We need a walk-behind vacuum lifting robot for glaziers, battery driven, that one person can use to take a pane off the rack, carry it across the site and set it. Our dealers keep losing jobs because four men and a crane are dear and hard to book. It has to carry 800 kg held in close, and still 200 kg with the pane 2 m ahead of the front wheels. Pane centre up to 3.8 m. It should pick off a flat table, set glass upright or overhead, turn it right round, and nudge it 40 mm either way. Setting a pane beside the machine would be useful too. The smallest pane is 750 x 1,100 mm.

It works outdoors on rough slab and gravel, in dust and rain. It must pass a 1.4 m wide opening, be no longer than 3.2 m packed up, and weigh under 1.6 t for the trailer. 4 km/h on the flat, and up a 10 % ramp empty. Twenty panes on a charge, recharged overnight, on 24 V like the rest of our range. A power cut must never drop the glass. EN 13155 applies, including its building-site rule: two separate vacuum circuits, each holding twice the load.

We'd build 120 a year and sell through dealers, who repair with ordinary tools and parts they can order anywhere. Build cost has to stay under 14,000 euros, so no tooling that 120 a year can't pay back. We have turning and milling, welding bays, a paint line, saws, press brakes and a laser. Outside we use foundries, a forge, plastics and rubber moulders, platers, heat treaters, a board house, and hydraulics and drives suppliers.

# The design

**What the pane asks of the machine**

Three cases size everything. Held in close, 800 kg is 7.85 kN. Far out, 200 kg hangs 2 m ahead of the tyres; I design for 250 kg. And the pane may be swung aside, which twists the boom. Site ground, a 1.4 m opening and a 1.6 t limit bound the rest.

**Ballast instead of legs**

Legs straddling the load would save ballast, but they would run into the rack or wall that the pane has to reach. So the machine is counterbalanced over its front axle, which stands 1,720 mm ahead of the steering pivot. With the boom drawn in and level, the cup lips are 850 mm ahead of that axle: 800 kg x 9.81 x 0.85 m = 6.7 kN m. Right out it is 250 kg x 9.81 x 2.45 m = 6.0 kN m. Four steel blocks of about 485 kg in all, 1.5 m behind the axle, give 7.1 kN m before chassis and batteries count. I estimate tipping right out at about 380 kg, still to be tested.

The blocks are flame-cut from 110 mm slab. Cast iron would need patterns and 9 % more room over the steered wheels.

**Which wheels drive, and how many**

Loaded, most of 2,200 kg sits on the front axle. Driven rear wheels would be the first to spin on gravel, so the front axle drives and the rear pair only steers, by hand. A 440 mm tyre carries 750 kg. Two are not enough, so each side has two, 1,236 mm over all.

A bought transaxle gives 630 N m at peak, or 630 / 0.22 = 2.9 kN at the tyres. The empty machine on a 10 % ramp needs 1.4 kN, plus 0.3 for rolling. The spring brake holds 20 N m x 40 / 0.22 m = 3.6 kN.

**A boom that packs short**

One slide would need 1.37 m of stroke to reach the brief's distance. In a boom of this length, with 1,295 mm from the slide's tail to the mouth, it would come right out. Using the 310 mm that the 3.2 m limit leaves would hold 800 kg that much further ahead of the axle: 2.4 kN m more, or some 165 kg of ballast. Two slides of 800 mm keep about 500 mm of overlap each.

The outer boom is welded plate, 154 x 190 mm. Inside it run hollow sections of 120 x 160 x 6 and 100 x 140 x 6 on acetal pads and buttons, with adjustable bronze plugs. With 800 kg drawn in, the inner section sees about 9.7 kN m, or 95 MPa in S355. Plugs and buttons stand in pairs at the sides, because a full load swung aside and shifted twists the boom with 7.85 kN x 0.42 m = 3.3 kN m.

**Force on each axis, at 150 bar**

- Lift: bore 80 gives 75 kN on a 380 mm lever, 28.5 kN m near level. The pane asks 800 x 9.81 x 2.41 m = 18.9, and the boom brings it to about 23. At 60 degrees the lever leaves 18.3 kN m, but the pane then asks only 10.4. Taking 800 kg right out would need 31 kN m for the pane alone and would tip the machine, so a load limiter reads pressure, length, angle and tilt and stops the boom at its chart.
- Telescope: bore 50 pushes 29.5 kN. The 38 mm rod, taken alone over the full 1,780 mm, buckles at 67 kN. Its price is a pull of only 12.4 kN.
- Side shift: the pane loads each guide bar with about 33 kN. Friction at 0.15 is 10 kN; the cylinder gives 37.
- Tilt: the pane hangs 530 mm from the pivot, 4.2 kN m, or about 4.6 with slew drive and frame. A cylinder working straight on the head would lose its lever over 130 degrees. A rocker and link keep 5.0 kN m at both ends and 7.3 in between. The ends come at least 21 degrees off level, where the load asks 4.3.
- Rotation: a self-locking worm slew drive gives 650 N m, which holds 800 kg gripped 83 mm off centre.
- Swing is by hand, with a sprung index pin. A sixth cylinder would cost more than it helps.

**Holding the glass**

At -75 kPa a 265 mm cup pulls 4.1 kN. Eight hold 16.5 kN in shear at a friction of 0.5, 2.1 times the load. Holding twice 800 kg on each circuit of four would need cups of 365 mm. Even set 5 mm apart, the inner four would then span 735 mm and leave 7.5 mm at each edge of the 750 mm pane; at 265 mm they span 671 x 915. I keep the smaller cups, but eight of them leave a lower rating on building sites. Eight more must go on bolted bars, so that each circuit holds 16.5 kN against the 15.7 asked; friction on wet glass, pumps and tilt have to be checked.

The inner cups stand on welded stubs. The outer ones sit on bars that unbolt for small panes. Each circuit has its own pump, reservoir, board and fuse. Its grip valve stays as last set without power, and neither stop button nor isolator cuts the supply.

**Plate, tube and turned pins**

At 120 a year and 14,000 euros, castings lose. Chassis, mast, boom and head are laser-cut S355 of 6 to 15 mm, welded; arms and frame are sawn hollow section. Welding moves plates, so the pin holes of lift, boom and tilt weldments are cut small and reamed in line afterwards, and both seats of the slew drive are milled after welding. The hood is five folded facets of 2 mm sheet welded end to end, with 11 mm holes for M6 screws to take up the chassis as welded.

The pins of lift, tilt and swing are hardened 42CrMo4 in phosphor bronze bushes or the cylinder's own bushed eyes, with a grease nipple and keeper screws. Transaxle, slew drive, wheels, cups, power pack and tiller head are catalogue types that a dealer can order; the cylinders are made to order.

**Hoses that never twist**

Hoses leave the valve bank, pass flow valves behind the mast, arch over the boom pivot into a tray on each side, and run through cable chains to the head. A two-passage rotary union carries the vacuum into the turning frame, so rotation has no end.

**Building and mending it**

Chassis first, then axle, steering, ballast and stabilisers, then the units under the hood. The boom is nested smallest stage first and pinned on as a unit. Head, frame, hoses and hood follow. The batteries lift straight out once hood, strap and their leads are off and the lines above are held aside, and the boom plugs are set with a pin spanner with the cylinders in place.

**Check against the brief**

- 800 kg in close: met on lift and tilt; overload and tipping to be tested. Cups not shown: 2.1 times the load rests on a friction of 0.5, so wet glass must be measured and the cups sized to it.
- 200 kg at 2 m: met, 250 kg at 2.23 m; stability to be tested.
- Pane centre at 3.8 m: met for lighter panes, 4.28 m with 250 kg. Missed for 800 kg, which needs the boom drawn in and stops at 3.42 m overhead and 2.89 m upright. The chart must let it run out at steep angles: upright, 1.05 m at 60 degrees gives 2.89 + 1.05 x 0.87 = 3.80 m. The pane alone then asks 800 x 9.81 x 1.86 m = 14.6 of the lift's 18.3 kN m, so the boom's share and side tipping there have to be worked out.
- Flat, upright, overhead, full turn: met, within limits. Facing down, the boom must first run out to clear the nose, and there a chart by length and angle alone would allow less than 800 kg. So a sensor on the yoke lets the limiter count tilt too: facing down, a pane 0.53 m out hangs no further ahead than upright and drawn in. That keeps panes up to 2 x (0.85 - 0.22) = 1.26 m deep ahead of the tyres; deeper ones must go further out and stay under 800 kg. Facing down also needs the boom at -1.5 degrees or lower, so a table 0.75 m high at most. Facing up needs the boom at 48.5 degrees or more, so an overhead pane lies at 3.2 m or higher. The buyer must say whether these heights will do; if not, the tilt needs more range.
- Nudge of 40 mm: met, 50 each way.
- Beside the machine: met in part, at half the chart and up to 30 degrees of lift. A hand could swing out more, so a sprung solenoid bolt catches a collar on the index pin's knob, and the limiter draws it only within these limits. The collar is 16 mm long, as long as the pin's pull: a bolt let go early rests on its rim, and the pin still drops home. Under a 5 mm collar the bolt could spring in and hold the pin 12 mm up, clear of a plate that it enters by 11. The pane's face reaches 420 mm from the middle, 198 mm less than the tyres, so at a wall the machine has to stand at an angle, which is still to be put to the buyer.
- Smallest pane: met on the inner four cups. The outer ones are shut at their valves, or their bars come off and the open tubes are plugged.
- 1.4 m opening: met, 1,236 mm over the tyres. The frame is 1,445 mm wide lying, so it must be turned upright, where it is 915.
- 3.2 m long: met, 2.89 m with boom level and tiller parked.
- 1.6 t: 1.4 t estimated, to be weighed.
- 4 km/h: met, 5, with the boom in and low and up to half the chart's load; missed above that, where the limiter holds travel to 0.5. It must allow 4 up to the full chart, once braking is worked out against tipping. Ramp: met on pull, 2.9 kN against 1.7, but at 1.8 times the rated torque, so short ramps only. How long the motor stands that has to be worked out, or a bigger one fitted.
- Twenty panes: to be tested. At 90 s of pumping each, the pack's 130 A takes 65 of 120 Ah before travel. At that current an AGM battery gives well under 120, so the day's total has to be worked out and the batteries enlarged if need be. The 18 A charger refills overnight.
- 24 V: met. Power cut: not shown. Valves and reservoirs keep the grip only until leakage wins; holding time to be worked out and tested. Lowering the boom without power needs a hand valve, which isn't in the model yet.
- EN 13155 on building sites: missed at 800 kg. One circuit holds 8.3 kN, so the rating there is 420 kg, or the pane takes a sling as well.
- One person: hand force on tiller and swing to be tested. Dust and rain: to be tested. Rough slab and gravel: rolling drag to be worked out against the 0.95 kN of rated torque.
- Dealer repairs: met for the catalogue units; missed for the cylinders, which come to order. They must be redrawn round catalogue tube, rods and seals.
- Build cost: not costed; it must be before release. Plate and tube, slab ballast, and hand steering and swing serve it.

Weak spots that stay open: with dry tracks the telescope may not draw in under load, so they must stay greased, and the redrawn cylinders must pull more than dry friction holds. The worst case across a slope tips at an estimated 6.5 degrees, to be borne out by a tilt test, so a sensor stops raising and running out at 3. With a pane on, it also stops travel, except back off the slope: a 10 % ramp is 5.7 degrees. The stabilisers steady the machine; they do not lift it.

Five changes are not in the model that follows: the eight further cups, the chart for steep angles, 4 km/h up to the full chart, cylinders round catalogue parts, and the hand lowering valve. I won't release it without them.

design.py (build123d, millimetres) builds the pieces and their assembly, and ends with product, the parts list, where each made piece names the folder of its shop programs. Its other words: bodies: what moves as one, the first standing still; joins: how the copies of a body hold; joints: a tree, each at 0 in the pose drawn; stops: copies that meet at the end of a range; loops: pins that close a linkage; rolls: how it runs on the floor; springs: their two ends; cables: drawn only; order: each copy with the way it comes from, and how far; show: about six seconds of the product at work; along: threaded on before the wire is fixed; yearly: how many are made in a year; spec: the ratings, loads, sizes and flows of such a product; drives: what moves each axis; tools: tool points with their payload. Part 1 of 6:

FILE: design.py
"""Vacuum glass lifting robot, 800 kg, eight cups. x to its right, y forward, z up; origin on the floor under the kingpin."""

from functools import cache
from itertools import groupby
from math import acos, asin, atan2, cos, degrees, dist, hypot, pi, radians, sin, tan

from build123d import *
from build123d.topology import SkipClean


# ---------------------------------------------------------------- stock and fits
SHEET, BOX_SHEET, CAP_T, LIGHT, PLATE, HEAVY, LUG, THICK = 2, 2.5, 5, 6, 8, 10, 12, 15
PLAY = 0.06  # running fits, taken off the shaft
PRESS = 0.05  # bronze bushes in their seats; their bores are sized again after pressing
BEARING_FIT = 0.03  # rolling bearings in their seats and on the kingpin
END_PLAY = 0.3  # of a pin between its head and its cap
STOCK_PLAY = 0.7  # more, where a pin spans two thick plates as rolled
UNDERCUT_R, UNDERCUT_FLAT, UNDERCUT_W = 0.5, 0.8, 2.2  # at the shoulder of a hardened pin or bar
FIT_UP = 0.4  # of a piece that is welded into a hole
CLEAR = {3: 3.4, 4: 4.5, 5: 5.5, 6: 6.6, 8: 9, 10: 11, 12: 13.5, 16: 17.5, 20: 22}
FLANGE_T = 2.8  # thrust flange of every bush
NIPPLE_D, NIPPLE_DEPTH, GREASE_WAY, GREASE_HOLE = 10, 8, 9, 3  # for grease nipples DIN 71412, M10 x 1
KEEPER_D, KEEPER_AT = 6, {40: 35, 30: 22}  # a screw through its head, so far off its axis, keeps a greased pin from turning
SWITCH_D, SWITCH_GAP, SWITCH_L = 12, 1.5, {"tiller": 22, "swing": 45}  # inductive switches M12 x 1, IEC 60947-5-2
PORT_D, PORT_PITCH, PORT_DEPTH = 13, 1.337, 12  # G1/4

# ---------------------------------------------------------------- chassis
BODY_X = 265
INSIDE_X = BODY_X - PLATE
FLOOR_Z, UNDER_Z, DECK_Z = 100, 472, 650
TAIL_Y, BULKHEAD_Y, NOSE_Y = -116, 380, 1900
CROSS_Y, CROSS_Z = 1350, 380  # the cross plate backs both stabiliser brackets, and stops under the shelf's ledges
BEAM_X = 70
MAST_X = BEAM_X - HEAVY
LEAN = 13  # of mast and bulkhead
MAST_R, MAST_LENGTH = 80, 700
PIVOT = (160, 1185)
PIVOT_D, PIVOT_SEAT, PIVOT_TUBE_D, PIVOT_TUBE_L = 40, 48, 70, 128
KNEE_Y, LEG_FOOT = 218, (288, 235)  # the arch over the steered wheels
ARCH_ROOM = 20  # it lies so much further forward in the middle, where the tyres swing
HOSE_SLOT, HOSE_SLOTS = (136, 36), [(-140, 585), (140, 585)]
KEEL_X, KEEL_Z = 67, 168
CROSS_WEB_Y, CROSS_WEB_Z = 1080, 280  # takes the keels' load out to the side plates
SADDLE_W, SADDLE_Z = 80, 262
AXLE_BOLTS = [(215, -52), (215, 52)]
RATING_PLATE, RATING_RIVETS, RATING_Y = (94, 60), (84, 50), -79

# ---------------------------------------------------------------- hood
HOOD_START, HOOD_X, HOOD_BEND = (368, 700), 200, 3
HOOD_FACETS = [(1017, 0), (190, 10), (190, 25), (180, 42), (150, 60)]  # length, slope
WING_SLOPE, LIP, HOOD_SEAM = 40, 25, 0.15
HOOD_SCREWS = [(0, 60), (0, 340), (0, 930), (2, 95), (3, 60)]  # facet, distance along it
HOOD_GAP, HOOD_HOLE = 3, 11  # room at each lip and round each screw, for a chassis as welded
HOOD_WASHER, HOOD_PAD_D = (18, 1.6), 22  # a captive washer outside the lip, a rubber one inside
LIP_X = BODY_X + HOOD_GAP
WING_W = (LIP_X - HOOD_BEND - HOOD_X) / cos(radians(WING_SLOPE))
HOOD_DROP = HOOD_BEND + SHEET + WING_W * sin(radians(WING_SLOPE))
HOOD_HOLE_DROP = HOOD_DROP + LIP / 2 + 1

# ---------------------------------------------------------------- counterweights
WEIGHT_T, WEIGHT_GAP = 110, 6
WEIGHT_X = BEAM_X + 2 * WEIGHT_T
WEIGHT_RODS, ROD_D, ROD_SHORT, ROD_CAP_D = [(-72, 562), (192, 562)], 24, 4, 55

# ---------------------------------------------------------------- wheels and steering
WHEEL_R, TYRE_W, RIM_R, BEAD_R, TREAD_ROWS = 220, 160, 124, 110, 42
DISC_OFFSET, DISC_T, WHEEL_PCD, WHEEL_PILOT, HUB_FLANGE_D = 25, 4, 101.6, 72, 135  # four M12 on a 4 inch circle
AXLE_Y, INNER_TRACK, OUTER_TRACK, REAR_TRACK = 1720, 358, 538, 122
AXLE_TUBE_D, HALF_SHAFT_D, PILOT_L = 80, 55, 5
SPACER_D, SPACER_BORE, SPACER_FLANGE_T, KEY_HOLE = 80, 62, 14, 20
SPACER_L = OUTER_TRACK - INNER_TRACK - DISC_T
REAR_AXLE_D, REAR_SHOULDER, AXLE_FLAT = 64, 52, 26
HUB_BEARING = (30, 60, 37)  # double-row DAC306037
HUB_LAND, HUB_GROOVE = 5, (63, 2.15)  # for a circlip DIN 472 - 60 x 2
KING_BEARING = (40, 68, 19)  # tapered roller 32008
KINGPIN_D, KINGPIN_FOOT_D, KINGPIN_TOP_D, KING_THREAD = 55, 24, 25, 35
KING_SHOULDER_Z, SOCKET_Z = 470, 690
HOUSING_D, HOUSING_FLANGE_D, HOUSING_PCD = 84, 132, 108
KING_SEAL_T = 7  # shaft seal 55 x 68 x 7
STEER, STOP_Z, STOP_R, PEG_Y, PEG_D = 80, 452, (42, 62), 52, 12

# ---------------------------------------------------------------- tiller
SOCKET = (36, 45, 40)
TILLER_PIVOT, TILLER_PIN_D, TILLER_DOWN = (-5, 755), 16, 50
TILLER_TUBE, TILLER_FOOT, TILLER_L = (50, 30, 2), (-146, 880), 397
TILLER_LEAN = 6  # parked, it stands a finger's room clear of the raised boom's tail at every steering angle
CABLE_CLAMP_UP = 28
TILLER_STOP_R, TILLER_STOP_ANGLE, TILLER_STOP_D = 28, 70, 12
TILLER_DRIVES, TILLER_SWITCH = (15, 42), (54, 10)  # it drives only between these angles; radius and angle of its switch
GAS_FOOT, GAS_TOP = (-40, 722), (-118, 842)
HEAD_LEAN, HEAD_SCREW_X, HEAD_SCREW_DOWN = 22, 14, 25

# ---------------------------------------------------------------- stabilisers
ARM, ARM_Z, ARM_END_Y = (60, 50, 4), 175, 548
ARM_PIVOTS, ARM_SWING = [(306, 1285), (380, 1345)], (45, 90)
ARM_TO_TYRE = 118  # unpinned, an outer arm swings on until it meets the tyre
ARM_PIN_D, ARM_SLEEVE_D, ARM_NOSE, LOCK_R, LOCK_D = 20, 32, 26, 50, 10
JACK_Y, JACK_D, JACK_L, JACK_FOOT_Z, JACK_NUT = 580, 20, 200, 112, (40, 20)
FOOT_H, JACK_PITCH, STUB_RELIEF = 30, 2.5, (9.4, 3.5)
JACK_TRAVEL = (JACK_FOOT_Z - ARM_Z + ARM[1] / 2 + JACK_NUT[1], JACK_FOOT_Z - FOOT_H)  # down, from the foot on the nut to the foot on the floor

# ---------------------------------------------------------------- boom: s along it, h square to it, from the pivot
BOOM_RISE, LIFT_RANGE = 3.5, (-20, 60)  # as drawn, and its range, from level
BOOM_X = 77
BOOM_IN = BOOM_X - HEAVY
BOOM_TAIL, BOOM_MOUTH, BOOM_LOW, BOOM_TOP, BOOM_CHAMFER = -142, 1235, 85, 275, 60
BOOM_H = (BOOM_LOW + BOOM_TOP) / 2
LIFT_EYE, LIFT_FOOT, LIFT_PIN_D, LIFT_EYE_W = (381, 6), (565, 340), 40, 60
KEEPER_R = 36  # two screws keep the pivot pin from turning
HOIST_EYE, HOIST_BAR_D = (363, 392), 30
MIDDLE, MIDDLE_S = (120, 160, 6), (-60, 1340)
INNER, INNER_S = (100, 140, 6), (40, 1350)
STROKE, OUT = 800, 175  # of each stage, and how far it stands out
RAM_H, RAM_FOOT_S, RAM_CLOSED, RAM_PIN_D, RAM_EYE_W = 325, 330, 980, 25, 62
RAM_D, RAM_BORE, RAM_ROD = 63, 50, 38  # barrel and rod are sized against buckling, right out at the relief valve's pressure
RAM_PISTON, RAM_GLAND, STOP_TUBE = 25, 30, (48, 60)  # the stop tube on the rod keeps piston and gland apart at full stroke
RAM_BASE_D, RAM_BASE = 60, (20, 35)  # the barrel's end cap goes between the foot lugs
RAM_SAG_ROOM = 8  # between the top cylinder's barrel and the boom's collar
RAM_PIN_HEAD = 32
TAIL_PIN_S, CLIP_GROOVE = -25, (23.9, 1.3)  # for circlips DIN 471 - 25 x 1.2
CLIP_SHIM = 1  # under each circlip, made up to suit the tube; the widest that EN 10219 allows takes none
CLIP_GRIP = MIDDLE[0] + 2 * CLIP_SHIM
LOCK_GROOVE = (22, 9)  # for the set screw of the inner pin
COLLAR_W = 15
TUBE_ROOM = 2  # at each side of what goes into or over a hollow section as rolled
INNER_EYE_W = INNER[0] - 2 * (INNER[2] + TUBE_ROOM)
PIN_SHIM_D, EYE_SHIM = 35, 1.75  # DIN 988; a pack at each side of the inner cylinder's eye, made up to suit the tube, keeps its pin in both walls
PLUG_D, PLUG_L, PLUG_BOSS_D, PLUG_BACK, PAD_PLAY, PAD_L = 30, 33, 46, 50, 0.15, 90
BOOM_TOP_PLUGS, STAGE_TOP_PLUGS = [(-43, PLUG_BACK), (43, PLUG_BACK)], [(0, 75)]  # beside the cylinder and behind its eye, open to a spanner
BUTTON_D, BUTTON_PEG, BUTTON_ROWS, BUTTON_PLAY = 28, 16, (20, 60, 110), 0.3
SHIM_T = 1.5  # under each button; the pack is made up to suit the tubes
SIDE_GUIDES = (-40, 40)  # plugs and buttons in pairs take the twist of a pane that is swung aside
TRAY_S, TRAY_W, TRAY_H = (270, 1120), 95, (90, 170)
TRAY_SCREWS = [(-410, 68), (-410, 17), (0, 68), (410, 68), (410, 17)]
CHAIN_X, CHAIN_W, CHAIN_T, CHAIN_R, CHAIN_LOOP, CHAIN_LINKS = 135, 65, 36, 97, (232, 237), (19, 7, 30)
CHAIN_PITCH = 2 * CHAIN_R * sin(pi / 2 / CHAIN_LINKS[1])
CHAIN_SCREW_X, CHAIN_RESTS = 22, (325, 590, 840)
GUIDE_X, SEAT_L = 100, 50  # a strip on the seats keeps each chain away from its hoist lug
HOSE, HOSE_CLIP, HOSE_CLIP_SLOPE, HOSE_CLIP_REACH = 13, (420, 220), -45, 24  # the clip's screw, and the hoses' slope and distance from it
REEL, REEL_AT, REEL_PITCH = (90, 44), (1050, 245), 60  # the boom's length and angle sensor, on its right side

# ---------------------------------------------------------------- head: a forward, b up, from the side shift
HEAD_S, HEAD_X, SHIFT = 1410, 100, 50
BARS, BAR_D, BAR_SEAT, BAR_SPIGOT, BAR_TUBE_D = [(0, -110), (0, 130)], 55, 63, 40, 80  # sized for the rated pane swung aside and shifted
CHEEK_X, SHIFT_RAM, BLOCK_HOSES = 45, (32, 10), -48
SHIFT_BORE, SHIFT_ROD, SHIFT_D, SHIFT_FLANGE_D, SHIFT_PCD = 63, 28, 73, 114, 94
SHIFT_PORT_X, SHIFT_PORT_ANGLE = 21, 15  # both ports lie between the cheeks, clear of a frame that is swung aside
SHIFT_PIPE_D, SHIFT_PIPE_R, SHIFT_PIPE_END = 10, 41, 70  # a pipe on top of the barrel leads from the right port to the cap end
TRUNNION, ROCKER_PIVOT, TILT_PIVOT = (75, 270), (335, -45), (470, -20)
ROCKER_L, LINK_L, YOKE_EYE, TILT_RANGE = 310, 275, (60, 115), (-85, 45)
HEAD_PIN_D, HEAD_SEAT, HEAD_TUBE_D = 30, 36, 55
WEB_X, LINK_X = 40, 24.7  # inner faces of the yoke's and the rocker's plates, and of the links
SWING_Y, SWING_BLOCK, SWING_REACH, INDEX_R, INDEX_D, PLUNGER_D = 160, (80, 84), 121, 82, 25, 36
SWING_LOCK_FEET, SWING_LOCK_Z = [(-44, -18), (-44, 18)], 42  # the lock's screws and the height of its bolt, from the index plunger; the knob's collar under it is as long as the pin's pull
TILT_SENSOR_AT = (85, -6)  # on the left yoke web
FORK_Z = SWING_BLOCK[1] / 2 + 3
SWING_D, SWING_SEAT = PIVOT_D, PIVOT_SEAT  # it shares the boom pivot's bushes
FLAG_R, FLAG_W, FLAG_Z = 75, 24, -28  # the swing switch sees this flag only straight ahead
SLEW_D, SLEW_T, SLEW_BASE_PCD, SLEW_RING_PCD, SLEW_BORE = 270, 100, 210, 160, 60
SLEW_BASE_T, SLEW_SPIGOT, SLEW_RING_D = THICK - 1, (70, 5), 200  # the base is faced after welding
UNION_D, UNION_L, UNION_FLANGE, UNION_PCD, UNION_PORT_Z = 54, (80, 40), (100, 8), 80, 18  # rotary union in the slew drive's bore, behind and ahead of the hub plate's face
UNION_SHAFT_D, UNION_FLATS, UNION_INLET, FITTING = 36, 24, 9, (15, 10)
STAY, STAY_SCREWS = (110, 56, 4), [(-46, 0), (46, 0)]  # keeps the union's shaft from turning

# ---------------------------------------------------------------- suction frame
TUBE = (50, 50, 3)
RAIL_Z, RUNG_X, BAR_X, BAR_Z = 155, (155, 420), (203, 590), 455
HUB_PLATE = (356, 350)
CLAMP_PLATE, CLAMP_BOLTS = (84, 86), (60, 62)
CUP_D, CUP_Z, CUP_H, CUP_BOSS = 265, 325, 67, (34, 8, 25, 24)
MANIFOLD_Z = 110
GUSSET_R = 25

# ---------------------------------------------------------------- boxes and what the hood hides
BOX_X, BOX_Y, BOX_Z, BOX_RETURN = 223, (105, 350), (725, 993), 24
BOX_SCREWS = [(225, 770), (305, 770), (200, 880)]
LID_SCREWS = [(y, z) for y in (BOX_Y[0] + 14, BOX_Y[1] - 14) for z in (745, 860, 975)]
JOYSTICKS = [(-135, y) for y in (185, 250, 315)]
FLOW_VALVE_X, FLOW_VALVE_Z = (-200, -158, -116, -74, 132, 180), 805
GAUGES, STOP_BUTTON, BOX_CABLE, BOX_CABLE_D = [(190, 930), (265, 930)], (150, 300), (137, 240), 46
BEACON_AT = (172, 162)
AERIAL_AT = (-175, 940)  # on the left box's front
BOX_UNIT_X, BOX_UNIT_Z, LIMITER_X, LIMITER_Z = 140, 845, 121, 885
BATTERY, BATTERY_AT = (172, 330, 222), (167, 880)
STRAP_Y, STRAP_Z, BRIDGE_Z = 830, FLOOR_Z + PLATE + BATTERY[2], 257
VESSEL_Y, VESSEL_D, VESSEL_H = (740, 920), 110, 380
PACK_Y, PACK_Z, PACK_BOLTS = 1230, KEEL_Z + HEAVY, [(-5, -76), (-5, 76)]
SHELF, SHELF_Y, SHELF_Z, SHELF_SCREWS = (506, 340, 5), 1220, 419, (482, 280)
PUMP_AT, VACUUM_VALVE_AT = [(-182, 55), (-86, 55)], [(-185, -120), (-95, -120)]  # on the shelf
CONTROLLER_AT, CONTACTOR_AT, FUSE_AT, FILLER_AT = (150, 75), (185, -110), (110, -110), (52, 70)
SLOPE_SENSOR_AT = (140, -26)
BATTERY_ROOM, BATTERY_SIDE_ROOM, BATTERY_STOP_H = 6, INSIDE_X - BATTERY_AT[0] - BATTERY[0] / 2, 40  # at each end and each side
BATTERY_PAD, PAD_SQUEEZE = (100, 24), 2  # sponge pads fill that room
BOARD_AT, VACUUM_FUSE_AT = [(10, -44), (10, -128)], (-12, 90)  # a board for each circuit
BOARD, BOARD_HOLES, STANDOFF = (110, 80, 1.6), (100, 70), 8
TERMINALS = {"supply": (46, 19), "pump": (-46, 21), "valve": (-46, 1), "enable": (-46, -22), "command": (46, -3), "alarm": (46, -21), "sensor": (-27, -33)}  # its plugs
WALL_BOLTS, STUD_OUT = [(586, 470), (665, 470)], 28  # studs hold the charger on the left, screws the valve bank on the right
WALL_MID = (600, 470)  # both stay behind the batteries, which lift straight out
ISOLATOR_AT, INLET_AT, EARTH_AT = (1440, 530), (1510, 520), (1565, 480)
REMOTE_AT, REMOTE_TURN = (152, 20), 40


# ---------------------------------------------------------------- geometry
def polar(r, angle, centre=(0, 0)):
    return centre[0] + r * cos(radians(angle)), centre[1] + r * sin(radians(angle))


def ring(pcd, count, first=0):
    return [polar(pcd / 2, first + 360 * k / count) for k in range(count)]


def corners(w, h):
    return [(sx * w / 2, sy * h / 2) for sx in (-1, 1) for sy in (-1, 1)]


def heading(a, b):
    return degrees(atan2(b[1] - a[1], b[0] - a[0]))


def bulkhead_y(z):
    return BULKHEAD_Y + (DECK_Z - z) * tan(radians(LEAN))


def hood_point(facet, along, drop):
    """(y, z) of a point that lies drop under the hood's top."""
    point = HOOD_START
    for length, slope in HOOD_FACETS[:facet]:
        point = polar(length, -slope, point)
    slope = HOOD_FACETS[facet][1]
    return polar(drop, -90 - slope, polar(along, -slope, point))


def hood_mitres(facet):
    """How much a facet shortens at its rear and its front end for each millimetre of drop."""
    slopes = [-2 * LEAN, *(slope for _, slope in HOOD_FACETS), HOOD_FACETS[-1][1]]
    return [tan(radians(slopes[facet + k + 1] - slopes[facet + k]) / 2) for k in (0, 1)]


def at(point, way=(0, 0, 1)):
    """A place whose z points along way; its x stays across the machine, or points forward if way is across."""
    return Plane(point, x_dir=(0, 1, 0) if abs(way[0]) > 0.99 else (1, 0, 0), z_dir=way).location


def side(x, y=0, z=0):
    """A plate drawn in (y, z), its thickness from x to the right."""
    return at((x, y, z), (1, 0, 0))


def both(x, t, y=0, z=0):
    """The left and the right one of two plates whose inner faces lie at x."""
    return [side(-x - t, y, z), side(x, y, z)]


def outward(x, y, z):
    """Places at -x and x whose z points away from the middle."""
    return [at((s * x, y, z), (s, 0, 0)) for s in (-1, 1)]


def across(y, x=0, z=0):
    """A plate drawn in (x, z), its thickness from y to the rear."""
    return at((x, y, z), (0, -1, 0))


def aim(a, b):
    """At (y, z) = a, with z toward b."""
    return Pos(0, *a) * Rot(heading(a, b) - 90, 0, 0)


def spot(frame, *point):
    return [round(v, 3) for v in (frame * Pos(*point)).position]


def way(frame, *vector):
    return [round(v, 5) for v in (frame * Pos(*vector)).position - frame.position]


FLIP = Rot(180, 0, 0)
MAST = Pos(0, *PIVOT) * Rot(LEAN, 0, 0)
BULKHEAD = Pos(0, bulkhead_y(FLOOR_Z), FLOOR_Z) * Rot(90 + LEAN, 0, 0) * Pos(0, 0, -PLATE)
BOOM = Pos(0, *PIVOT) * Rot(BOOM_RISE, 0, 0)
STAGE_1 = BOOM * Pos(0, OUT, 0)
STAGE_2 = STAGE_1 * Pos(0, OUT, 0)
HEAD = STAGE_2 * Pos(0, HEAD_S, BOOM_H)
YOKE = HEAD * Pos(0, *TILT_PIVOT) * Rot(-BOOM_RISE, 0, 0)
SWING = YOKE * Pos(0, SWING_Y, 0)
SLEW = SWING * at((0, SWING_REACH + SLEW_BASE_T, 0), (0, 1, 0))
UNION = SLEW * Pos(0, 0, SLEW_T + HEAVY)
FRAME = SWING * Pos(0, SWING_REACH + SLEW_BASE_T + SLEW_T + HEAVY, 0)
TILLER = Pos(0, *TILLER_FOOT) * Rot(TILLER_LEAN, 0, 0)
TILLER_TOP = TILLER * Pos(0, 0, TILLER_L)
TILLER_HEAD = TILLER_TOP * Rot(HEAD_LEAN, 0, 0)
AERIAL = at((AERIAL_AT[0], BOX_Y[1], AERIAL_AT[1]), (0, 1, 0))
ON_SHELF = Pos(0, SHELF_Y, SHELF_Z + SHELF[2])
ON_WEB = YOKE * at((-WEB_X - LUG, *TILT_SENSOR_AT), (-1, 0, 0))

LIFT_TOP = spot(BOOM, 0, *LIFT_EYE)[1:]
LINK_END = polar(hypot(*YOKE_EYE), heading((0, 0), YOKE_EYE) - BOOM_RISE, TILT_PIVOT)
LINK_SPAN = dist(ROCKER_PIVOT, LINK_END)
ROCKER_ANGLE = heading(ROCKER_PIVOT, LINK_END) + degrees(acos((ROCKER_L**2 + LINK_SPAN**2 - LINK_L**2) / (2 * ROCKER_L * LINK_SPAN)))
KNUCKLE = polar(ROCKER_L, ROCKER_ANGLE, ROCKER_PIVOT)
ROCKER = HEAD * Pos(0, *ROCKER_PIVOT) * Rot(ROCKER_ANGLE, 0, 0)
LINK = HEAD * Pos(0, *KNUCKLE) * Rot(heading(KNUCKLE, LINK_END), 0, 0)
LINK_ARCH = (LINK_L / 2, 42)
TILLER_STOP = polar(TILLER_STOP_R, TILLER_STOP_ANGLE, TILLER_PIVOT)
TILLER_SWITCH_AT = polar(*TILLER_SWITCH, TILLER_PIVOT)
CHAIN_FOOT_S = CHAIN_LOOP[0] + (CHAIN_LINKS[0] + 0.5) * CHAIN_PITCH
CHAIN_HEAD_S = CHAIN_LOOP[0] + (CHAIN_LINKS[2] + 0.5) * CHAIN_PITCH
CHAIN_SEAT_H, CHAIN_ARM_H = [CHAIN_LOOP[1] + s * CHAIN_R - CHAIN_T / 2 - LIGHT for s in (-1, 1)]
ARM_GRIP = ARM[1] + 1 + 2 * HEAVY
PIVOT_GRIP, HEAD_GRIP, LINK_GRIP = [2 * half + STOCK_PLAY for half in (BOOM_X, HEAD_X + LUG, WEB_X + LUG)]
HEAD_TUBE_L = 2 * (HEAD_X - 3)
BAR_TUBE_L = 2 * (HEAD_X - SHIFT - FLANGE_T)
RAIL_X = BAR_X[1] - TUBE[0] / 2 - HEAVY
CUPS = [(s * x, z) for z in (CUP_Z, -CUP_Z) for s, x in ((-1, BAR_X[1]), (-1, BAR_X[0]), (1, BAR_X[0]), (1, BAR_X[1]))]
UP = (Align.CENTER, Align.CENTER, Align.MIN)
DOWN = (Align.CENTER, Align.CENTER, Align.MAX)


def on_plugs(w, h, mouth, tops):
    """Plugs round the mouth of a box w x h: the lowest keeps the wear pad in, the others set the play at the sides and on top."""
    s = mouth - PLUG_BACK
    sides = [place for z in SIDE_GUIDES for place in outward(w / 2, s, BOOM_H + z)]
    return [at((0, s, BOOM_H - h / 2), (0, 0, -1)), *sides, *[at((x, mouth - back, BOOM_H + h / 2)) for x, back in tops]]


def on_buttons(section, tail):
    """Wear buttons round the tail of a stage: four carry on top, two below, two on each side."""
    w, h, _ = section
    x = w / 2 - 22
    top = [at((s * x, tail + row, BOOM_H + h / 2)) for row in BUTTON_ROWS[:2] for s in (-1, 1)]
    low = [at((s * x, tail + BUTTON_ROWS[0], BOOM_H - h / 2), (0, 0, -1)) for s in (-1, 1)]
    return top + low + [place for z in SIDE_GUIDES for place in outward(w / 2, tail + BUTTON_ROWS[2], BOOM_H + z)]


# ---------------------------------------------------------------- sketches and features
def outline(*points):
    """A polygon through (u, v) or (u, v, corner radius)."""
    with BuildSketch() as sketch:
        Polygon(*[p[:2] for p in points], align=None)
        for u, v, r in (p for p in points if len(p) > 2):
            fillet(sketch.vertices().sort_by_distance((u, v, 0))[0], r)
    face = sketch.sketch.face()
    return face if face.normal_at().Z > 0 else -face


def lobes(*circles):
    """Tangents round circles (u, v, r), anticlockwise; r is 0 at a sharp corner and negative in a hollow."""
    pairs = list(zip(circles, circles[1:] + circles[:1]))
    runs = [heading(a, b) + degrees(asin((a[2] - b[2]) / dist(a[:2], b[:2]))) for a, b in pairs]
    with BuildSketch() as sketch:
        with BuildLine():
            for k, (a, b) in enumerate(pairs):
                if a[2]:
                    turn = (runs[k] - runs[k - 1]) % 360 - 360 * (a[2] < 0)
                    ThreePointArc(*[polar(a[2], runs[k - 1] - 90 + turn * f, a) for f in (0, 0.5, 1)])
                Line(polar(a[2], runs[k] - 90, a), polar(b[2], runs[k] - 90, b))
        make_face()
    face = sketch.sketch.face()
    return face if face.normal_at().Z > 0 else -face


def oblong(u0, u1, v0, v1, r=0):
    return outline(*[(u, v, r) if r else (u, v) for u, v in ((u0, v0), (u1, v0), (u1, v1), (u0, v1))])


def turn(*profile, mode=Mode.ADD, place=Location()):
    """Revolves a half section of (r, z) about z."""
    face = place * (Plane.XZ * outline(*profile))
    revolve(face, Axis(place.position, way(place, 0, 0, 1)), mode=mode)


def undercut(r, z, along):
    """The half section of a rounded relief, from a shoulder at z out along a shank of radius r."""
    root = r - UNDERCUT_R
    return (root, z, UNDERCUT_R), (root, z + along * UNDERCUT_FLAT), (r, z + along * UNDERCUT_W)


def holes(d, *places):
    """Through holes along z."""
    with Locations(*places):
        Hole(d / 2)


def bores(d, depth, *places):
    """Flat-bottomed holes down from each place."""
    with Locations(*places):
        Cylinder(d / 2, depth, align=DOWN, mode=Mode.SUBTRACT)


def drilled(d, depth, *places, core=None):
    """Blind holes down from each place that end in the drill's point; a tapped one runs on at its core size."""
    r, run_on = (core or d) / 2, 4 * (d - core) if core else 0
    bottom = [(d / 2, -depth), (r, -depth), (r, -depth - run_on)] if core else [(r, -depth)]
    for place in places:
        turn((0, 0), (d / 2, 0), *bottom, (0, -depth - run_on - r * tan(radians(20))), mode=Mode.SUBTRACT, place=place)


def pegs(d, length, *places):
    with Locations(*places):
        Cylinder(d / 2, length, align=UP)


def block(x0, x1, y0, y1, z0, z1, r=0, mode=Mode.ADD):
    extrude(Pos(0, 0, z0) * oblong(x0, x1, y0, y1, r), z1 - z0, dir=(0, 0, 1), mode=mode)


def hexagon(flats, z0, z1, mode=Mode.ADD, place=Location()):
    extrude(place * Pos(0, 0, z0) * outline(*ring(flats / cos(pi / 6), 6)), z1 - z0, mode=mode)


def box_section(w, h, wall):
    return oblong(-w / 2, w / 2, -h / 2, h / 2, 2 * wall) - oblong(wall - w / 2, w / 2 - wall, wall - h / 2, h / 2 - wall, wall)


def plain_plate(u0, u1, v0, v1, t, r=0):
    with BuildPart() as plate:
        extrude(oblong(u0, u1, v0, v1, r), t)
    return plate.part


def plain_tube(d, bore, length):
    with BuildPart() as tube:
        Cylinder(d / 2, length, align=UP)
        holes(bore, (0, 0))
    return tube.part


def keeper(d, centre, angle):
    """Where the keeper screw of a pin of this size stands."""
    return polar(KEEPER_AT[d], angle, centre)


# ================================================================ chassis weldment
def make_left_side_plate():
    drop = HOOD_DROP + 1
    ridge = [hood_point(k, length - drop * hood_mitres(k)[1], drop) for k, (length, _) in enumerate(HOOD_FACETS)]
    top_z = HOOD_START[1] - drop
    slot = AXLE_TUBE_D / 2 + 3
    with BuildPart() as plate:
        extrude(outline((bulkhead_y(FLOOR_Z), FLOOR_Z), (NOSE_Y - 60, FLOOR_Z), (NOSE_Y, FLOOR_Z + 40), (NOSE_Y, ridge[-1][1]), *ridge[::-1], (bulkhead_y(top_z), top_z)), PLATE)
        extrude(lobes((AXLE_Y, 0, slot), (AXLE_Y, WHEEL_R, slot)), PLATE, mode=Mode.SUBTRACT)
        holes(6, *[hood_point(k, along, HOOD_HOLE_DROP) for k, along in HOOD_SCREWS])
        holes(CLEAR[8], *WALL_BOLTS)
    return plate.part


def make_right_side_plate():
    with BuildPart() as plate:
        add(make_left_side_plate())
        holes(22.5, ISOLATOR_AT, INLET_AT)  # isolator and charging inlet
        holes(6, EARTH_AT)
    return plate.part


def make_floor_plate():
    with BuildPart() as plate:
        extrude(oblong(-INSIDE_X, INSIDE_X, bulkhead_y(FLOOR_Z) + PLATE / cos(radians(LEAN)), CROSS_Y), PLATE)
        holes(CLEAR[12], *[(0, y) for y in VESSEL_Y])
        holes(20, *[(x, CROSS_Y - 40) for x in (-BATTERY_AT[0], 0, BATTERY_AT[0])])  # drains
    return plate.part


def make_bulkhead():
    shoulder, top = 558, 610
    with BuildPart() as plate:
        extrude(outline((-INSIDE_X, -5), (INSIDE_X, -5), (INSIDE_X, shoulder), (HOOD_X - 3, top), (3 - HOOD_X, top), (-INSIDE_X, shoulder)), PLATE)
        with BuildSketch():
            with Locations(*HOSE_SLOTS):
                SlotOverall(*HOSE_SLOT)
        extrude(amount=PLATE, mode=Mode.SUBTRACT)
    return plate.part


def make_cross_plate():
    with BuildPart() as plate:
        extrude(oblong(-INSIDE_X, INSIDE_X, FLOOR_Z, CROSS_Z), PLATE)
    return plate.part


def make_cross_web():
    """Straddles the keels where they step down under the power pack."""
    low = FLOOR_Z + PLATE
    with BuildPart() as plate:
        extrude(oblong(-INSIDE_X, INSIDE_X, low, CROSS_WEB_Z), PLATE)
        for s in (-1, 1):
            x = s * (KEEL_X + HEAVY / 2)
            block(x - (HEAVY + FIT_UP) / 2, x + (HEAVY + FIT_UP) / 2, low, KEEL_Z + FIT_UP, 0, PLATE, mode=Mode.SUBTRACT)
    return plate.part


def make_nose_plate():
    low, shoulder, top = FLOOR_Z + 40, 295, 400
    with BuildPart() as plate:
        extrude(outline((-INSIDE_X, low), (INSIDE_X, low), (INSIDE_X, shoulder), (HOOD_X - 5, top), (5 - HOOD_X, top), (-INSIDE_X, shoulder)), PLATE)
    return plate.part


def make_axle_saddle():
    """Drawn about the axle; the chassis stands on the transaxle's pads with it."""
    with BuildPart() as plate:
        extrude(oblong(INSIDE_X - SADDLE_W, INSIDE_X, CROSS_Y + PLATE - AXLE_Y, NOSE_Y - PLATE - AXLE_Y), LUG)
        holes(CLEAR[12], *AXLE_BOLTS)
    return plate.part


def make_keel_plate():
    """Carries the lift cylinder's foot between bulkhead, floor and cross web."""
    low, high, skin = FLOOR_Z + PLATE, LIFT_FOOT[1] + 80, PLATE / cos(radians(LEAN))
    with BuildPart() as plate:
        extrude(outline((bulkhead_y(low) + skin, low), (CROSS_Y, low), (CROSS_Y, KEEL_Z), (CROSS_WEB_Y, KEEL_Z), (CROSS_WEB_Y, CROSS_WEB_Z), (STRAP_Y - 30, STRAP_Z - 20, 200),
                        (LIFT_FOOT[0] + 50, high, 60), (bulkhead_y(high) + skin, high)), HEAVY)
        holes(LIFT_PIN_D, LIFT_FOOT)
        holes(KEEPER_D, keeper(LIFT_PIN_D, LIFT_FOOT, 180))
    return plate.part


def make_lift_boss():
    return plain_tube(62, LIFT_PIN_D, BOOM_IN - LIFT_EYE_W / 2 - 0.5)


def make_pack_plate():
    with BuildPart() as plate:
        extrude(oblong(-KEEL_X - 5, KEEL_X + 5, -92, 92, 3), HEAVY)
        holes(10, *PACK_BOLTS)
    return plate.part


def make_ledge():
    """Angle 30 x 30 x 5 under the shelf."""
    with BuildPart() as ledge:
        extrude(outline((0, 0), (30, 0), (30, 5), (5, 5), (5, 30), (0, 30)), (SHELF[1] - 20) / 2, both=True)
        bores(5, 5, *[at((INSIDE_X - SHELF_SCREWS[0] / 2, 0, s * SHELF_SCREWS[1] / 2), (0, -1, 0)) for s in (-1, 1)])
    return ledge.part


WIDE_ARCH = [(KNEE_Y + ARCH_ROOM, UNDER_Z, 15), (LEG_FOOT[0] + ARCH_ROOM, LEG_FOOT[1], 20)]


def make_spine_plate():
    with BuildPart() as plate:
        extrude(outline((TAIL_Y, UNDER_Z), *WIDE_ARCH, (bulkhead_y(FLOOR_Z), FLOOR_Z), (BULKHEAD_Y, DECK_Z), (TAIL_Y, DECK_Z)), HEAVY)
        holes(ROD_D + 1, *WEIGHT_RODS)
    return plate.part


def make_deck_plate():
    mast_back = PIVOT[0] + (PIVOT[1] - DECK_Z) * tan(radians(LEAN)) - MAST_R / cos(radians(LEAN))
    with BuildPart() as plate:
        extrude(oblong(-MAST_X, MAST_X, TAIL_Y, mast_back), HEAVY)
        holes(HOUSING_D + FIT_UP, (0, 0))
        holes(3, *[(x, RATING_Y + y) for x, y in corners(*RATING_RIVETS)])
    return plate.part


def make_tail_plate():
    return plain_plate(-MAST_X, MAST_X, UNDER_Z + HEAVY, DECK_Z - HEAVY, HEAVY)


def make_under_plate():
    with BuildPart() as plate:
        extrude(oblong(-MAST_X, MAST_X, TAIL_Y, KNEE_Y + ARCH_ROOM - 15), HEAVY)
        holes(HOUSING_D + FIT_UP, (0, 0))
        holes(10, *ring(HOUSING_PCD, 4, 45))
    return plate.part


def make_mast_side():
    """Drawn upright about the pivot."""
    with BuildPart() as plate:
        extrude(lobes((-MAST_R, -MAST_LENGTH, 0), (MAST_R, -MAST_LENGTH, 0), (0, 0, MAST_R)), HEAVY)
        holes(PIVOT_TUBE_D + FIT_UP, (0, 0))
        holes(8, *[tuple(spot(MAST.inverse(), 0, y, z)[1:]) for y, z in BOX_SCREWS])
    return plate.part


def make_mast_strap():
    """Front, top and back of the mast in one rolled strip."""
    low, r = -MAST_LENGTH, MAST_R - PLATE
    with BuildPart() as strap:
        extrude(lobes((-MAST_R, low, 0), (MAST_R, low, 0), (0, 0, MAST_R)), MAST_X - HEAVY, both=True)
        extrude(lobes((-r, low, 0), (r, low, 0), (0, 0, r)), MAST_X, both=True, mode=Mode.SUBTRACT)
    return strap.part


def make_pivot_tube():
    return plain_tube(PIVOT_TUBE_D, PIVOT_SEAT, PIVOT_TUBE_L)


def make_arm_bracket():
    """Holds both stabiliser arms of one side, with a lock hole for each arm stowed and swung out."""
    (_, inner_y), (outer_x, outer_y) = ARM_PIVOTS
    with BuildPart() as plate:
        extrude(lobes((BODY_X, inner_y - 70, 0), (outer_x + 15, inner_y - 50, 20), (outer_x + LOCK_R, outer_y, 18), (outer_x, outer_y, 38), (BODY_X, outer_y + 20, 0)), HEAVY)
        for pivot, swing in zip(ARM_PIVOTS, ARM_SWING):
            holes(ARM_PIN_D + 0.3, pivot)
            holes(LOCK_D + 0.5, *[polar(LOCK_R, angle - 90, pivot) for angle in (0, swing)])
    return plate.part


def make_rating_plate():
    w, h = RATING_PLATE
    with BuildPart() as plate:
        extrude(oblong(-w / 2, w / 2, -h / 2, h / 2, 3), 1)
        holes(CLEAR[3], *corners(*RATING_RIVETS))
    return plate.part


# ================================================================ hood, weights, boxes, shelf
def hood_edge():
    """A wing and its lip, seen from the rear."""
    first, second = (HOOD_X, -HOOD_BEND - SHEET), (LIP_X - HOOD_BEND, -HOOD_DROP)
    with BuildSketch() as sketch:
        with BuildLine():
            ends = []
            for r in (HOOD_BEND, HOOD_BEND + SHEET):
                upper = ThreePointArc(*[polar(r, 90 - WING_SLOPE * f, first) for f in (0, 0.5, 1)])
                lower = ThreePointArc(*[polar(r, (90 - WING_SLOPE) * f, second) for f in (1, 0.5, 0)])
                Line(upper @ 1, lower @ 0)
                ends.append((upper @ 0, Line(lower @ 1, lower @ 1 - Vector(0, LIP)) @ 1))
            for a, b in zip(*ends):
                Line(a, b)
        make_face()
    return sketch.sketch.face()


def facet_ends(facet, drop):
    """Where a facet of the hood starts and ends, so far under its top: it is mitred to its neighbours."""
    rear, front = [max(drop, SHEET) * mitre + HOOD_SEAM / 2 for mitre in hood_mitres(facet)]
    return rear, HOOD_FACETS[facet][0] - front


HOOD_SLOT_R, HOOD_SLOT_Y = 56, LIFT_FOOT[0] + 10  # the lift cylinder swings in this slot


def hood_facet(facet):
    """A channel with a sloping wing and a lip on both sides; five are welded end to end."""
    length, drops = HOOD_FACETS[facet][0], (-1, SHEET, HOOD_DROP + LIP + 1)
    rear, front = [[(facet_ends(facet, drop)[end], -drop) for drop in drops] for end in (0, 1)]
    with BuildPart() as channel:
        with BuildSketch(Plane.XZ):
            add([oblong(-HOOD_X, HOOD_X, -SHEET, 0), hood_edge()])
            mirror(about=Plane.YZ)
        extrude(amount=length, dir=(0, 1, 0))
        extrude(side(0) * outline(*rear, *front[::-1]), LIP_X + 2 * SHEET, both=True, mode=Mode.INTERSECT)
        for along in (along for k, along in HOOD_SCREWS if k == facet):
            bores(HOOD_HOLE, SHEET, *outward(LIP_X + SHEET, along, -HOOD_HOLE_DROP))
    return channel.part


def make_hood():
    with BuildPart() as hood:
        add(hood_facet(0))
        extrude(lobes((0, 0, HOOD_SLOT_R), (0, HOOD_SLOT_Y - HOOD_START[0], HOOD_SLOT_R)), -SHEET, mode=Mode.SUBTRACT)
    return hood.part


def make_hood_brow():
    return hood_facet(1)


def make_hood_slope():
    return hood_facet(2)


def make_hood_nose():
    return hood_facet(3)


def make_hood_tip():
    return hood_facet(4)


def make_weight_block():
    foot = LEG_FOOT[1]
    with BuildPart() as plate:
        extrude(outline((TAIL_Y, UNDER_Z, 4), (KNEE_Y, UNDER_Z, 15), (*LEG_FOOT, 5), (bulkhead_y(foot) - WEIGHT_GAP, foot, 5), (BULKHEAD_Y - WEIGHT_GAP, DECK_Z, 5), (TAIL_Y, DECK_Z, 4)), WEIGHT_T)
        holes(ROD_D + 1, *WEIGHT_RODS)
    return plate.part


def make_inner_weight_block():
    foot = FLOOR_Z + 20
    with BuildPart() as plate:
        extrude(outline((TAIL_Y, UNDER_Z, 4), *WIDE_ARCH, (BULKHEAD_Y, foot, 20), (bulkhead_y(foot) - WEIGHT_GAP, foot, 5), (BULKHEAD_Y - WEIGHT_GAP, DECK_Z, 5), (TAIL_Y, DECK_Z, 4)), WEIGHT_T)
        holes(ROD_D + 1, *WEIGHT_RODS)
    return plate.part


def make_weight_rod():
    length = 2 * (WEIGHT_X - ROD_SHORT)
    with BuildPart() as rod:
        Cylinder(ROD_D / 2, length, align=UP)
        drilled(12, 32, Pos(0, 0, length), FLIP, core=10.2)
    return rod.part


def make_rod_cap():
    return plain_tube(ROD_CAP_D, CLEAR[12], LIGHT)


def box_shell(valves):
    """The right box's back, ends and two returns for the lid."""
    t, (y0, y1) = BOX_SHEET, BOX_Y
    outer = [(BOX_X, y0 + BOX_RETURN), (BOX_X, y0, 2 * t), (MAST_X, y0, 2 * t), (MAST_X, y1, 2 * t), (BOX_X, y1, 2 * t), (BOX_X, y1 - BOX_RETURN)]
    inner = [(BOX_X - t, y1 - BOX_RETURN), (BOX_X - t, y1 - t, t), (MAST_X + t, y1 - t, t), (MAST_X + t, y0 + t, t), (BOX_X - t, y0 + t, t), (BOX_X - t, y0 + BOX_RETURN)]
    with BuildPart() as shell:
        extrude(Pos(0, 0, BOX_Z[0] + t) * outline(*outer, *inner), BOX_Z[1] - BOX_Z[0] - 2 * t)
        bores(CLEAR[5], t, *[side(BOX_X, y, z) for y, z in LID_SCREWS])
        bores(CLEAR[8], t, *[side(MAST_X + t, y, z) for y, z in BOX_SCREWS])
        bores(CLEAR[6], t, *[across(y0, x, FLOW_VALVE_Z) for x in valves])
        bores(CLEAR[5], t, *[at((BOX_UNIT_X + x, y1, BOX_UNIT_Z), (0, 1, 0)) for x in (-35, 35)])
    return shell.part


def make_right_box():
    with BuildPart() as shell:
        add(box_shell([x for x in FLOW_VALVE_X if x > 0]))
        bores(CLEAR[5], BOX_SHEET, *[across(BOX_Y[0], LIMITER_X + x, LIMITER_Z) for x in (-35, 35)])
    return shell.part


def make_left_box():
    with BuildPart() as shell:
        add(box_shell([-x for x in FLOW_VALVE_X if x < 0]))
        mirror(about=Plane.YZ, mode=Mode.REPLACE)
        bores(22.5, BOX_SHEET, AERIAL)
    return shell.part


def box_end(d, places):
    with BuildPart() as plate:
        extrude(oblong(MAST_X, BOX_X, *BOX_Y, 2 * BOX_SHEET), BOX_SHEET)
        holes(d, *places)
    return plate.part


def make_box_floor():
    return box_end(BOX_CABLE_D, [BOX_CABLE])


def make_left_box_top():
    return box_end(22.5, [(-x, y) for x, y in JOYSTICKS])


def make_right_box_top():
    return box_end(22.5, [STOP_BUTTON, BEACON_AT])


def make_left_lid():
    with BuildPart() as lid:
        extrude(oblong(*BOX_Y, *BOX_Z, 3), SHEET)
        holes(CLEAR[5], *LID_SCREWS)
    return lid.part


def make_right_lid():
    with BuildPart() as lid:
        add(make_left_lid())
        holes(22.5, *GAUGES)
    return lid.part


PUMP_FEET, VACUUM_VALVE_FEET, CONTROLLER_FEET, CONTACTOR_FEET, FUSE_FEET = corners(78, 100), [(0, -32), (0, 32)], corners(100, 130), [(0, -36), (0, 36)], [(0, -48), (0, 48)]
SLOPE_SENSOR_FEET = [(-26, -12), (26, 12)]
SHELF_UNITS = [*[(p, PUMP_FEET) for p in PUMP_AT], *[(p, VACUUM_VALVE_FEET) for p in VACUUM_VALVE_AT], (CONTROLLER_AT, CONTROLLER_FEET), (CONTACTOR_AT, CONTACTOR_FEET), (FUSE_AT, FUSE_FEET), (VACUUM_FUSE_AT, FUSE_FEET),
               (SLOPE_SENSOR_AT, SLOPE_SENSOR_FEET)]
UNIT_SCREWS = [(x + u, y + v) for (x, y), feet in SHELF_UNITS for u, v in feet]
BOARD_SCREWS = [(x + u, y + v) for x, y in BOARD_AT for u, v in corners(*BOARD_HOLES)]

def make_shelf():
    w, length, t = SHELF
    with BuildPart() as shelf:
        extrude(oblong(-w / 2, w / 2, -length / 2, length / 2, 8), t)
        holes(CLEAR[5], *corners(*SHELF_SCREWS))
        holes(5, *UNIT_SCREWS)
        holes(3, *BOARD_SCREWS)
        holes(70, FILLER_AT)  # over the oil filler
    return shelf.part


def make_battery_strap():
    """Lies across both batteries and is drawn down towards the bridge between the keels."""
    with BuildPart() as strap:
        extrude(oblong(-INSIDE_X + 10, INSIDE_X - 10, -20, 20, 5), LIGHT)
        holes(CLEAR[8], (-40, 0), (40, 0))
    return strap.part


def make_battery_stop():
    """Stands on the floor across one end of a battery."""
    half = BATTERY_PAD[0] / 2 + 15
    return plain_plate(-half, half, 0, BATTERY_STOP_H, LIGHT)


def make_strap_bridge():
    with BuildPart() as bridge:
        extrude(oblong(-KEEL_X, KEEL_X, -20, 20), HEAVY)
        holes(8, (-40, 0), (40, 0))
    return bridge.part


# ================================================================ wheels, steering, tiller
def make_wheel_spacer():
    """Centred on the half shaft's pilot, it centres the outer wheel on its own. The key reaches its screws through the outer flange."""
    flange, waist, bore, seat, pilot = HUB_FLANGE_D / 2, SPACER_D / 2, SPACER_BORE / 2, WHEEL_PILOT / 2, (WHEEL_PILOT - 0.2) / 2
    top = SPACER_L + PILOT_L
    with BuildPart() as spacer:
        turn((seat + 0.5, 0), (flange, 0), (flange, SPACER_FLANGE_T), (waist, SPACER_FLANGE_T), (waist, SPACER_L - LUG), (flange, SPACER_L - LUG), (flange, SPACER_L), (pilot, SPACER_L), (pilot, top - 1), (pilot - 1, top),
             (bore, top), (bore, PILOT_L + 2), (seat, PILOT_L + 2), (seat, 0.5))
        bores(CLEAR[12], SPACER_FLANGE_T, *[(u, v, SPACER_FLANGE_T) for u, v in ring(WHEEL_PCD, 4)])
        bores(KEY_HOLE, LUG, *[(u, v, SPACER_L) for u, v in ring(WHEEL_PCD, 4)])
        bores(12, LUG, *[(u, v, SPACER_L) for u, v in ring(WHEEL_PCD, 4, 45)])
    return spacer.part


def make_kingpin_housing():
    seat, width = KING_BEARING[1] - BEARING_FIT, KING_BEARING[2]
    length, low_seat = DECK_Z - UNDER_Z, KING_SHOULDER_Z + width - UNDER_Z
    r, flange, bore = HOUSING_D / 2, HOUSING_FLANGE_D / 2, 30
    with BuildPart() as housing:
        turn((seat / 2 + 0.5, -HEAVY), (flange, -HEAVY), (flange, 0), (r, 0), (r, length - 1), (r - 1, length), (seat / 2 + 0.5, length), (seat / 2, length - 0.5),
             (seat / 2, length - width), (bore, length - width), (bore, low_seat), (seat / 2, low_seat), (seat / 2, 0.5 - HEAVY))
        for u, v in ring(HOUSING_PCD, 4, 45):
            turn((0, -HEAVY), (11.2, -HEAVY), (CLEAR[10] / 2, 5.7 - HEAVY), (CLEAR[10] / 2, 0), (0, 0), mode=Mode.SUBTRACT, place=Pos(u, v))
        bores(PEG_D, HEAVY, (0, PEG_Y, 0))
    return housing.part


def make_kingpin():
    """Drawn at its height above the floor. It slides up through seal and cones, and its nut sets their play."""
    foot, top, journal = WHEEL_R + AXLE_FLAT, SOCKET_Z + SOCKET[2], (KING_BEARING[0] - BEARING_FIT) / 2
    spigot, thread, stub = (KINGPIN_FOOT_D - PLAY) / 2, KING_THREAD / 2, (KINGPIN_TOP_D - PLAY) / 2
    with BuildPart() as pin:
        turn((0, foot - 30), (spigot - 1, foot - 30), (spigot, foot - 29), (spigot, foot), (KINGPIN_D / 2, foot), (KINGPIN_D / 2, KING_SHOULDER_Z - 2), (KINGPIN_D / 2 - 1, KING_SHOULDER_Z),
             (journal, KING_SHOULDER_Z), (journal, DECK_Z - 3.5), (journal - 0.5, DECK_Z - 3), (thread, DECK_Z - 3), (thread, SOCKET_Z - 1), (thread - 1, SOCKET_Z), (stub, SOCKET_Z), (stub, top - 1), (stub - 1, top), (0, top))
        bores(10, 40, across(-20, 0, SOCKET_Z + SOCKET[2] / 2))
    return pin.part


def make_rear_axle():
    bore, _, width = HUB_BEARING
    end = REAR_SHOULDER + width - 2
    half = [(REAR_AXLE_D / 2, 34), (21, 34), (21, REAR_SHOULDER), (bore / 2, REAR_SHOULDER), (bore / 2, end - 1), (bore / 2 - 1, end), (10, end), (10, end + 31), (8.5, end + 32.5), (0, end + 32.5)]
    with BuildPart() as axle:
        turn(*half, *[(r, -z) for r, z in half[::-1]])
        block(-REAR_AXLE_D, REAR_AXLE_D, AXLE_FLAT, REAR_AXLE_D, -34, 34, mode=Mode.SUBTRACT)
        bores(KINGPIN_FOOT_D, REAR_AXLE_D, at((0, AXLE_FLAT, 0), (0, 1, 0)))
    return axle.part


def make_steering_stop():
    """Its two flanks meet the peg at full lock."""
    flanks = [[polar(PEG_D / 2, 90 + s * (STEER + 90), polar(r, 90 + s * STEER)) for r in STOP_R] for s in (-1, 1)]
    (a, b), (d, c) = flanks
    with BuildPart() as stop:
        with BuildSketch():
            with BuildLine():
                ThreePointArc(a, (0, hypot(*a)), d)
                Line(d, c)
                ThreePointArc(c, (0, -hypot(*b)), b)
                Line(b, a)
            make_face()
        extrude(amount=PLATE)
        holes(KINGPIN_D + FIT_UP, (0, 0))
    return stop.part


HUB_BACK = HUB_LAND + HUB_GROOVE[1]  # the bearing, from the hub's inner end
HUB_FACE = REAR_TRACK - DISC_OFFSET - REAR_SHOULDER + HUB_BACK  # the wheel's seat, from the hub's inner end


def make_rear_hub():
    """The bearing goes in from the inner end, up to a shoulder, and a circlip holds it."""
    _, seat, width = HUB_BEARING
    r, pilot, groove, end = (seat - BEARING_FIT) / 2, (WHEEL_PILOT - 0.2) / 2, HUB_GROOVE[0] / 2, HUB_FACE + 7
    with BuildPart() as hub:
        turn((r + 0.5, 0), (39, 0), (39, HUB_FACE - LUG), (HUB_FLANGE_D / 2, HUB_FACE - LUG), (HUB_FLANGE_D / 2, HUB_FACE), (pilot, HUB_FACE), (pilot, end - 1), (pilot - 1, end), (26, end),
             (26, HUB_BACK + width), (r, HUB_BACK + width), (r, HUB_BACK), (groove, HUB_BACK), (groove, HUB_LAND), (r, HUB_LAND), (r, 0.5))
        holes(12, *ring(WHEEL_PCD, 4))
    return hub.part


def make_tiller_socket():
    w, length, h = SOCKET
    with BuildPart() as socket:
        Box(w, length, h, align=UP)
        holes(KINGPIN_TOP_D, (0, 0))
        bores(10, length, across(-length / 2, 0, h / 2))
    return socket.part


def make_tiller_fork():
    with BuildPart() as plate:
        extrude(lobes((-25, SOCKET_Z + 12, 6), (10, SOCKET_Z + 12, 6), (*TILLER_SWITCH_AT, 13), (*TILLER_PIVOT, 40), (*GAS_FOOT, 13)), LIGHT)
        holes(TILLER_PIN_D, TILLER_PIVOT)
        holes(8, GAS_FOOT)
        holes(TILLER_STOP_D, TILLER_STOP)
        holes(SWITCH_D, TILLER_SWITCH_AT)
    return plate.part


def make_tiller_cheek():
    """The ends of its curved slot meet the stop pin with the tiller upright and lowered; between them its cam covers the switch."""
    r, angle = TILLER_SWITCH
    edge = TILLER_TUBE[1] / 2 - 10
    front, back, heel = [spot(TILLER, 0, *p)[1:] for p in ((edge, 55), (-edge, 55), (20 - edge, -28))]
    with BuildPart() as plate:
        extrude(lobes((*TILLER_PIVOT, 42), (*front, 6), (*back, 6), (*heel, 25), (-40, 752, 28)), LIGHT)
        extrude(outline(TILLER_PIVOT, *[(*polar(r + 10, angle - down, TILLER_PIVOT), 3) for down in TILLER_DRIVES]), LIGHT)
        holes(TILLER_PIN_D, TILLER_PIVOT)
        holes(8, GAS_TOP)
        with BuildSketch():
            SlotArc(Edge.make_three_point_arc(*[polar(TILLER_STOP_R, TILLER_STOP_ANGLE - TILLER_DOWN * f, TILLER_PIVOT) for f in (0, 0.5, 1)]), TILLER_STOP_D + 0.6)
        extrude(amount=LIGHT, mode=Mode.SUBTRACT)
    return plate.part


def make_tiller_tube():
    _, depth, wall = TILLER_TUBE
    with BuildPart() as tube:
        extrude(box_section(*TILLER_TUBE), TILLER_L)
        bores(CLEAR[6], wall, *[at((s * HEAD_SCREW_X, depth / 2, TILLER_L - HEAD_SCREW_DOWN), (0, 1, 0)) for s in (-1, 1)])
        bores(CLEAR[5], wall, across(-depth / 2, 0, CABLE_CLAMP_UP))
    return tube.part
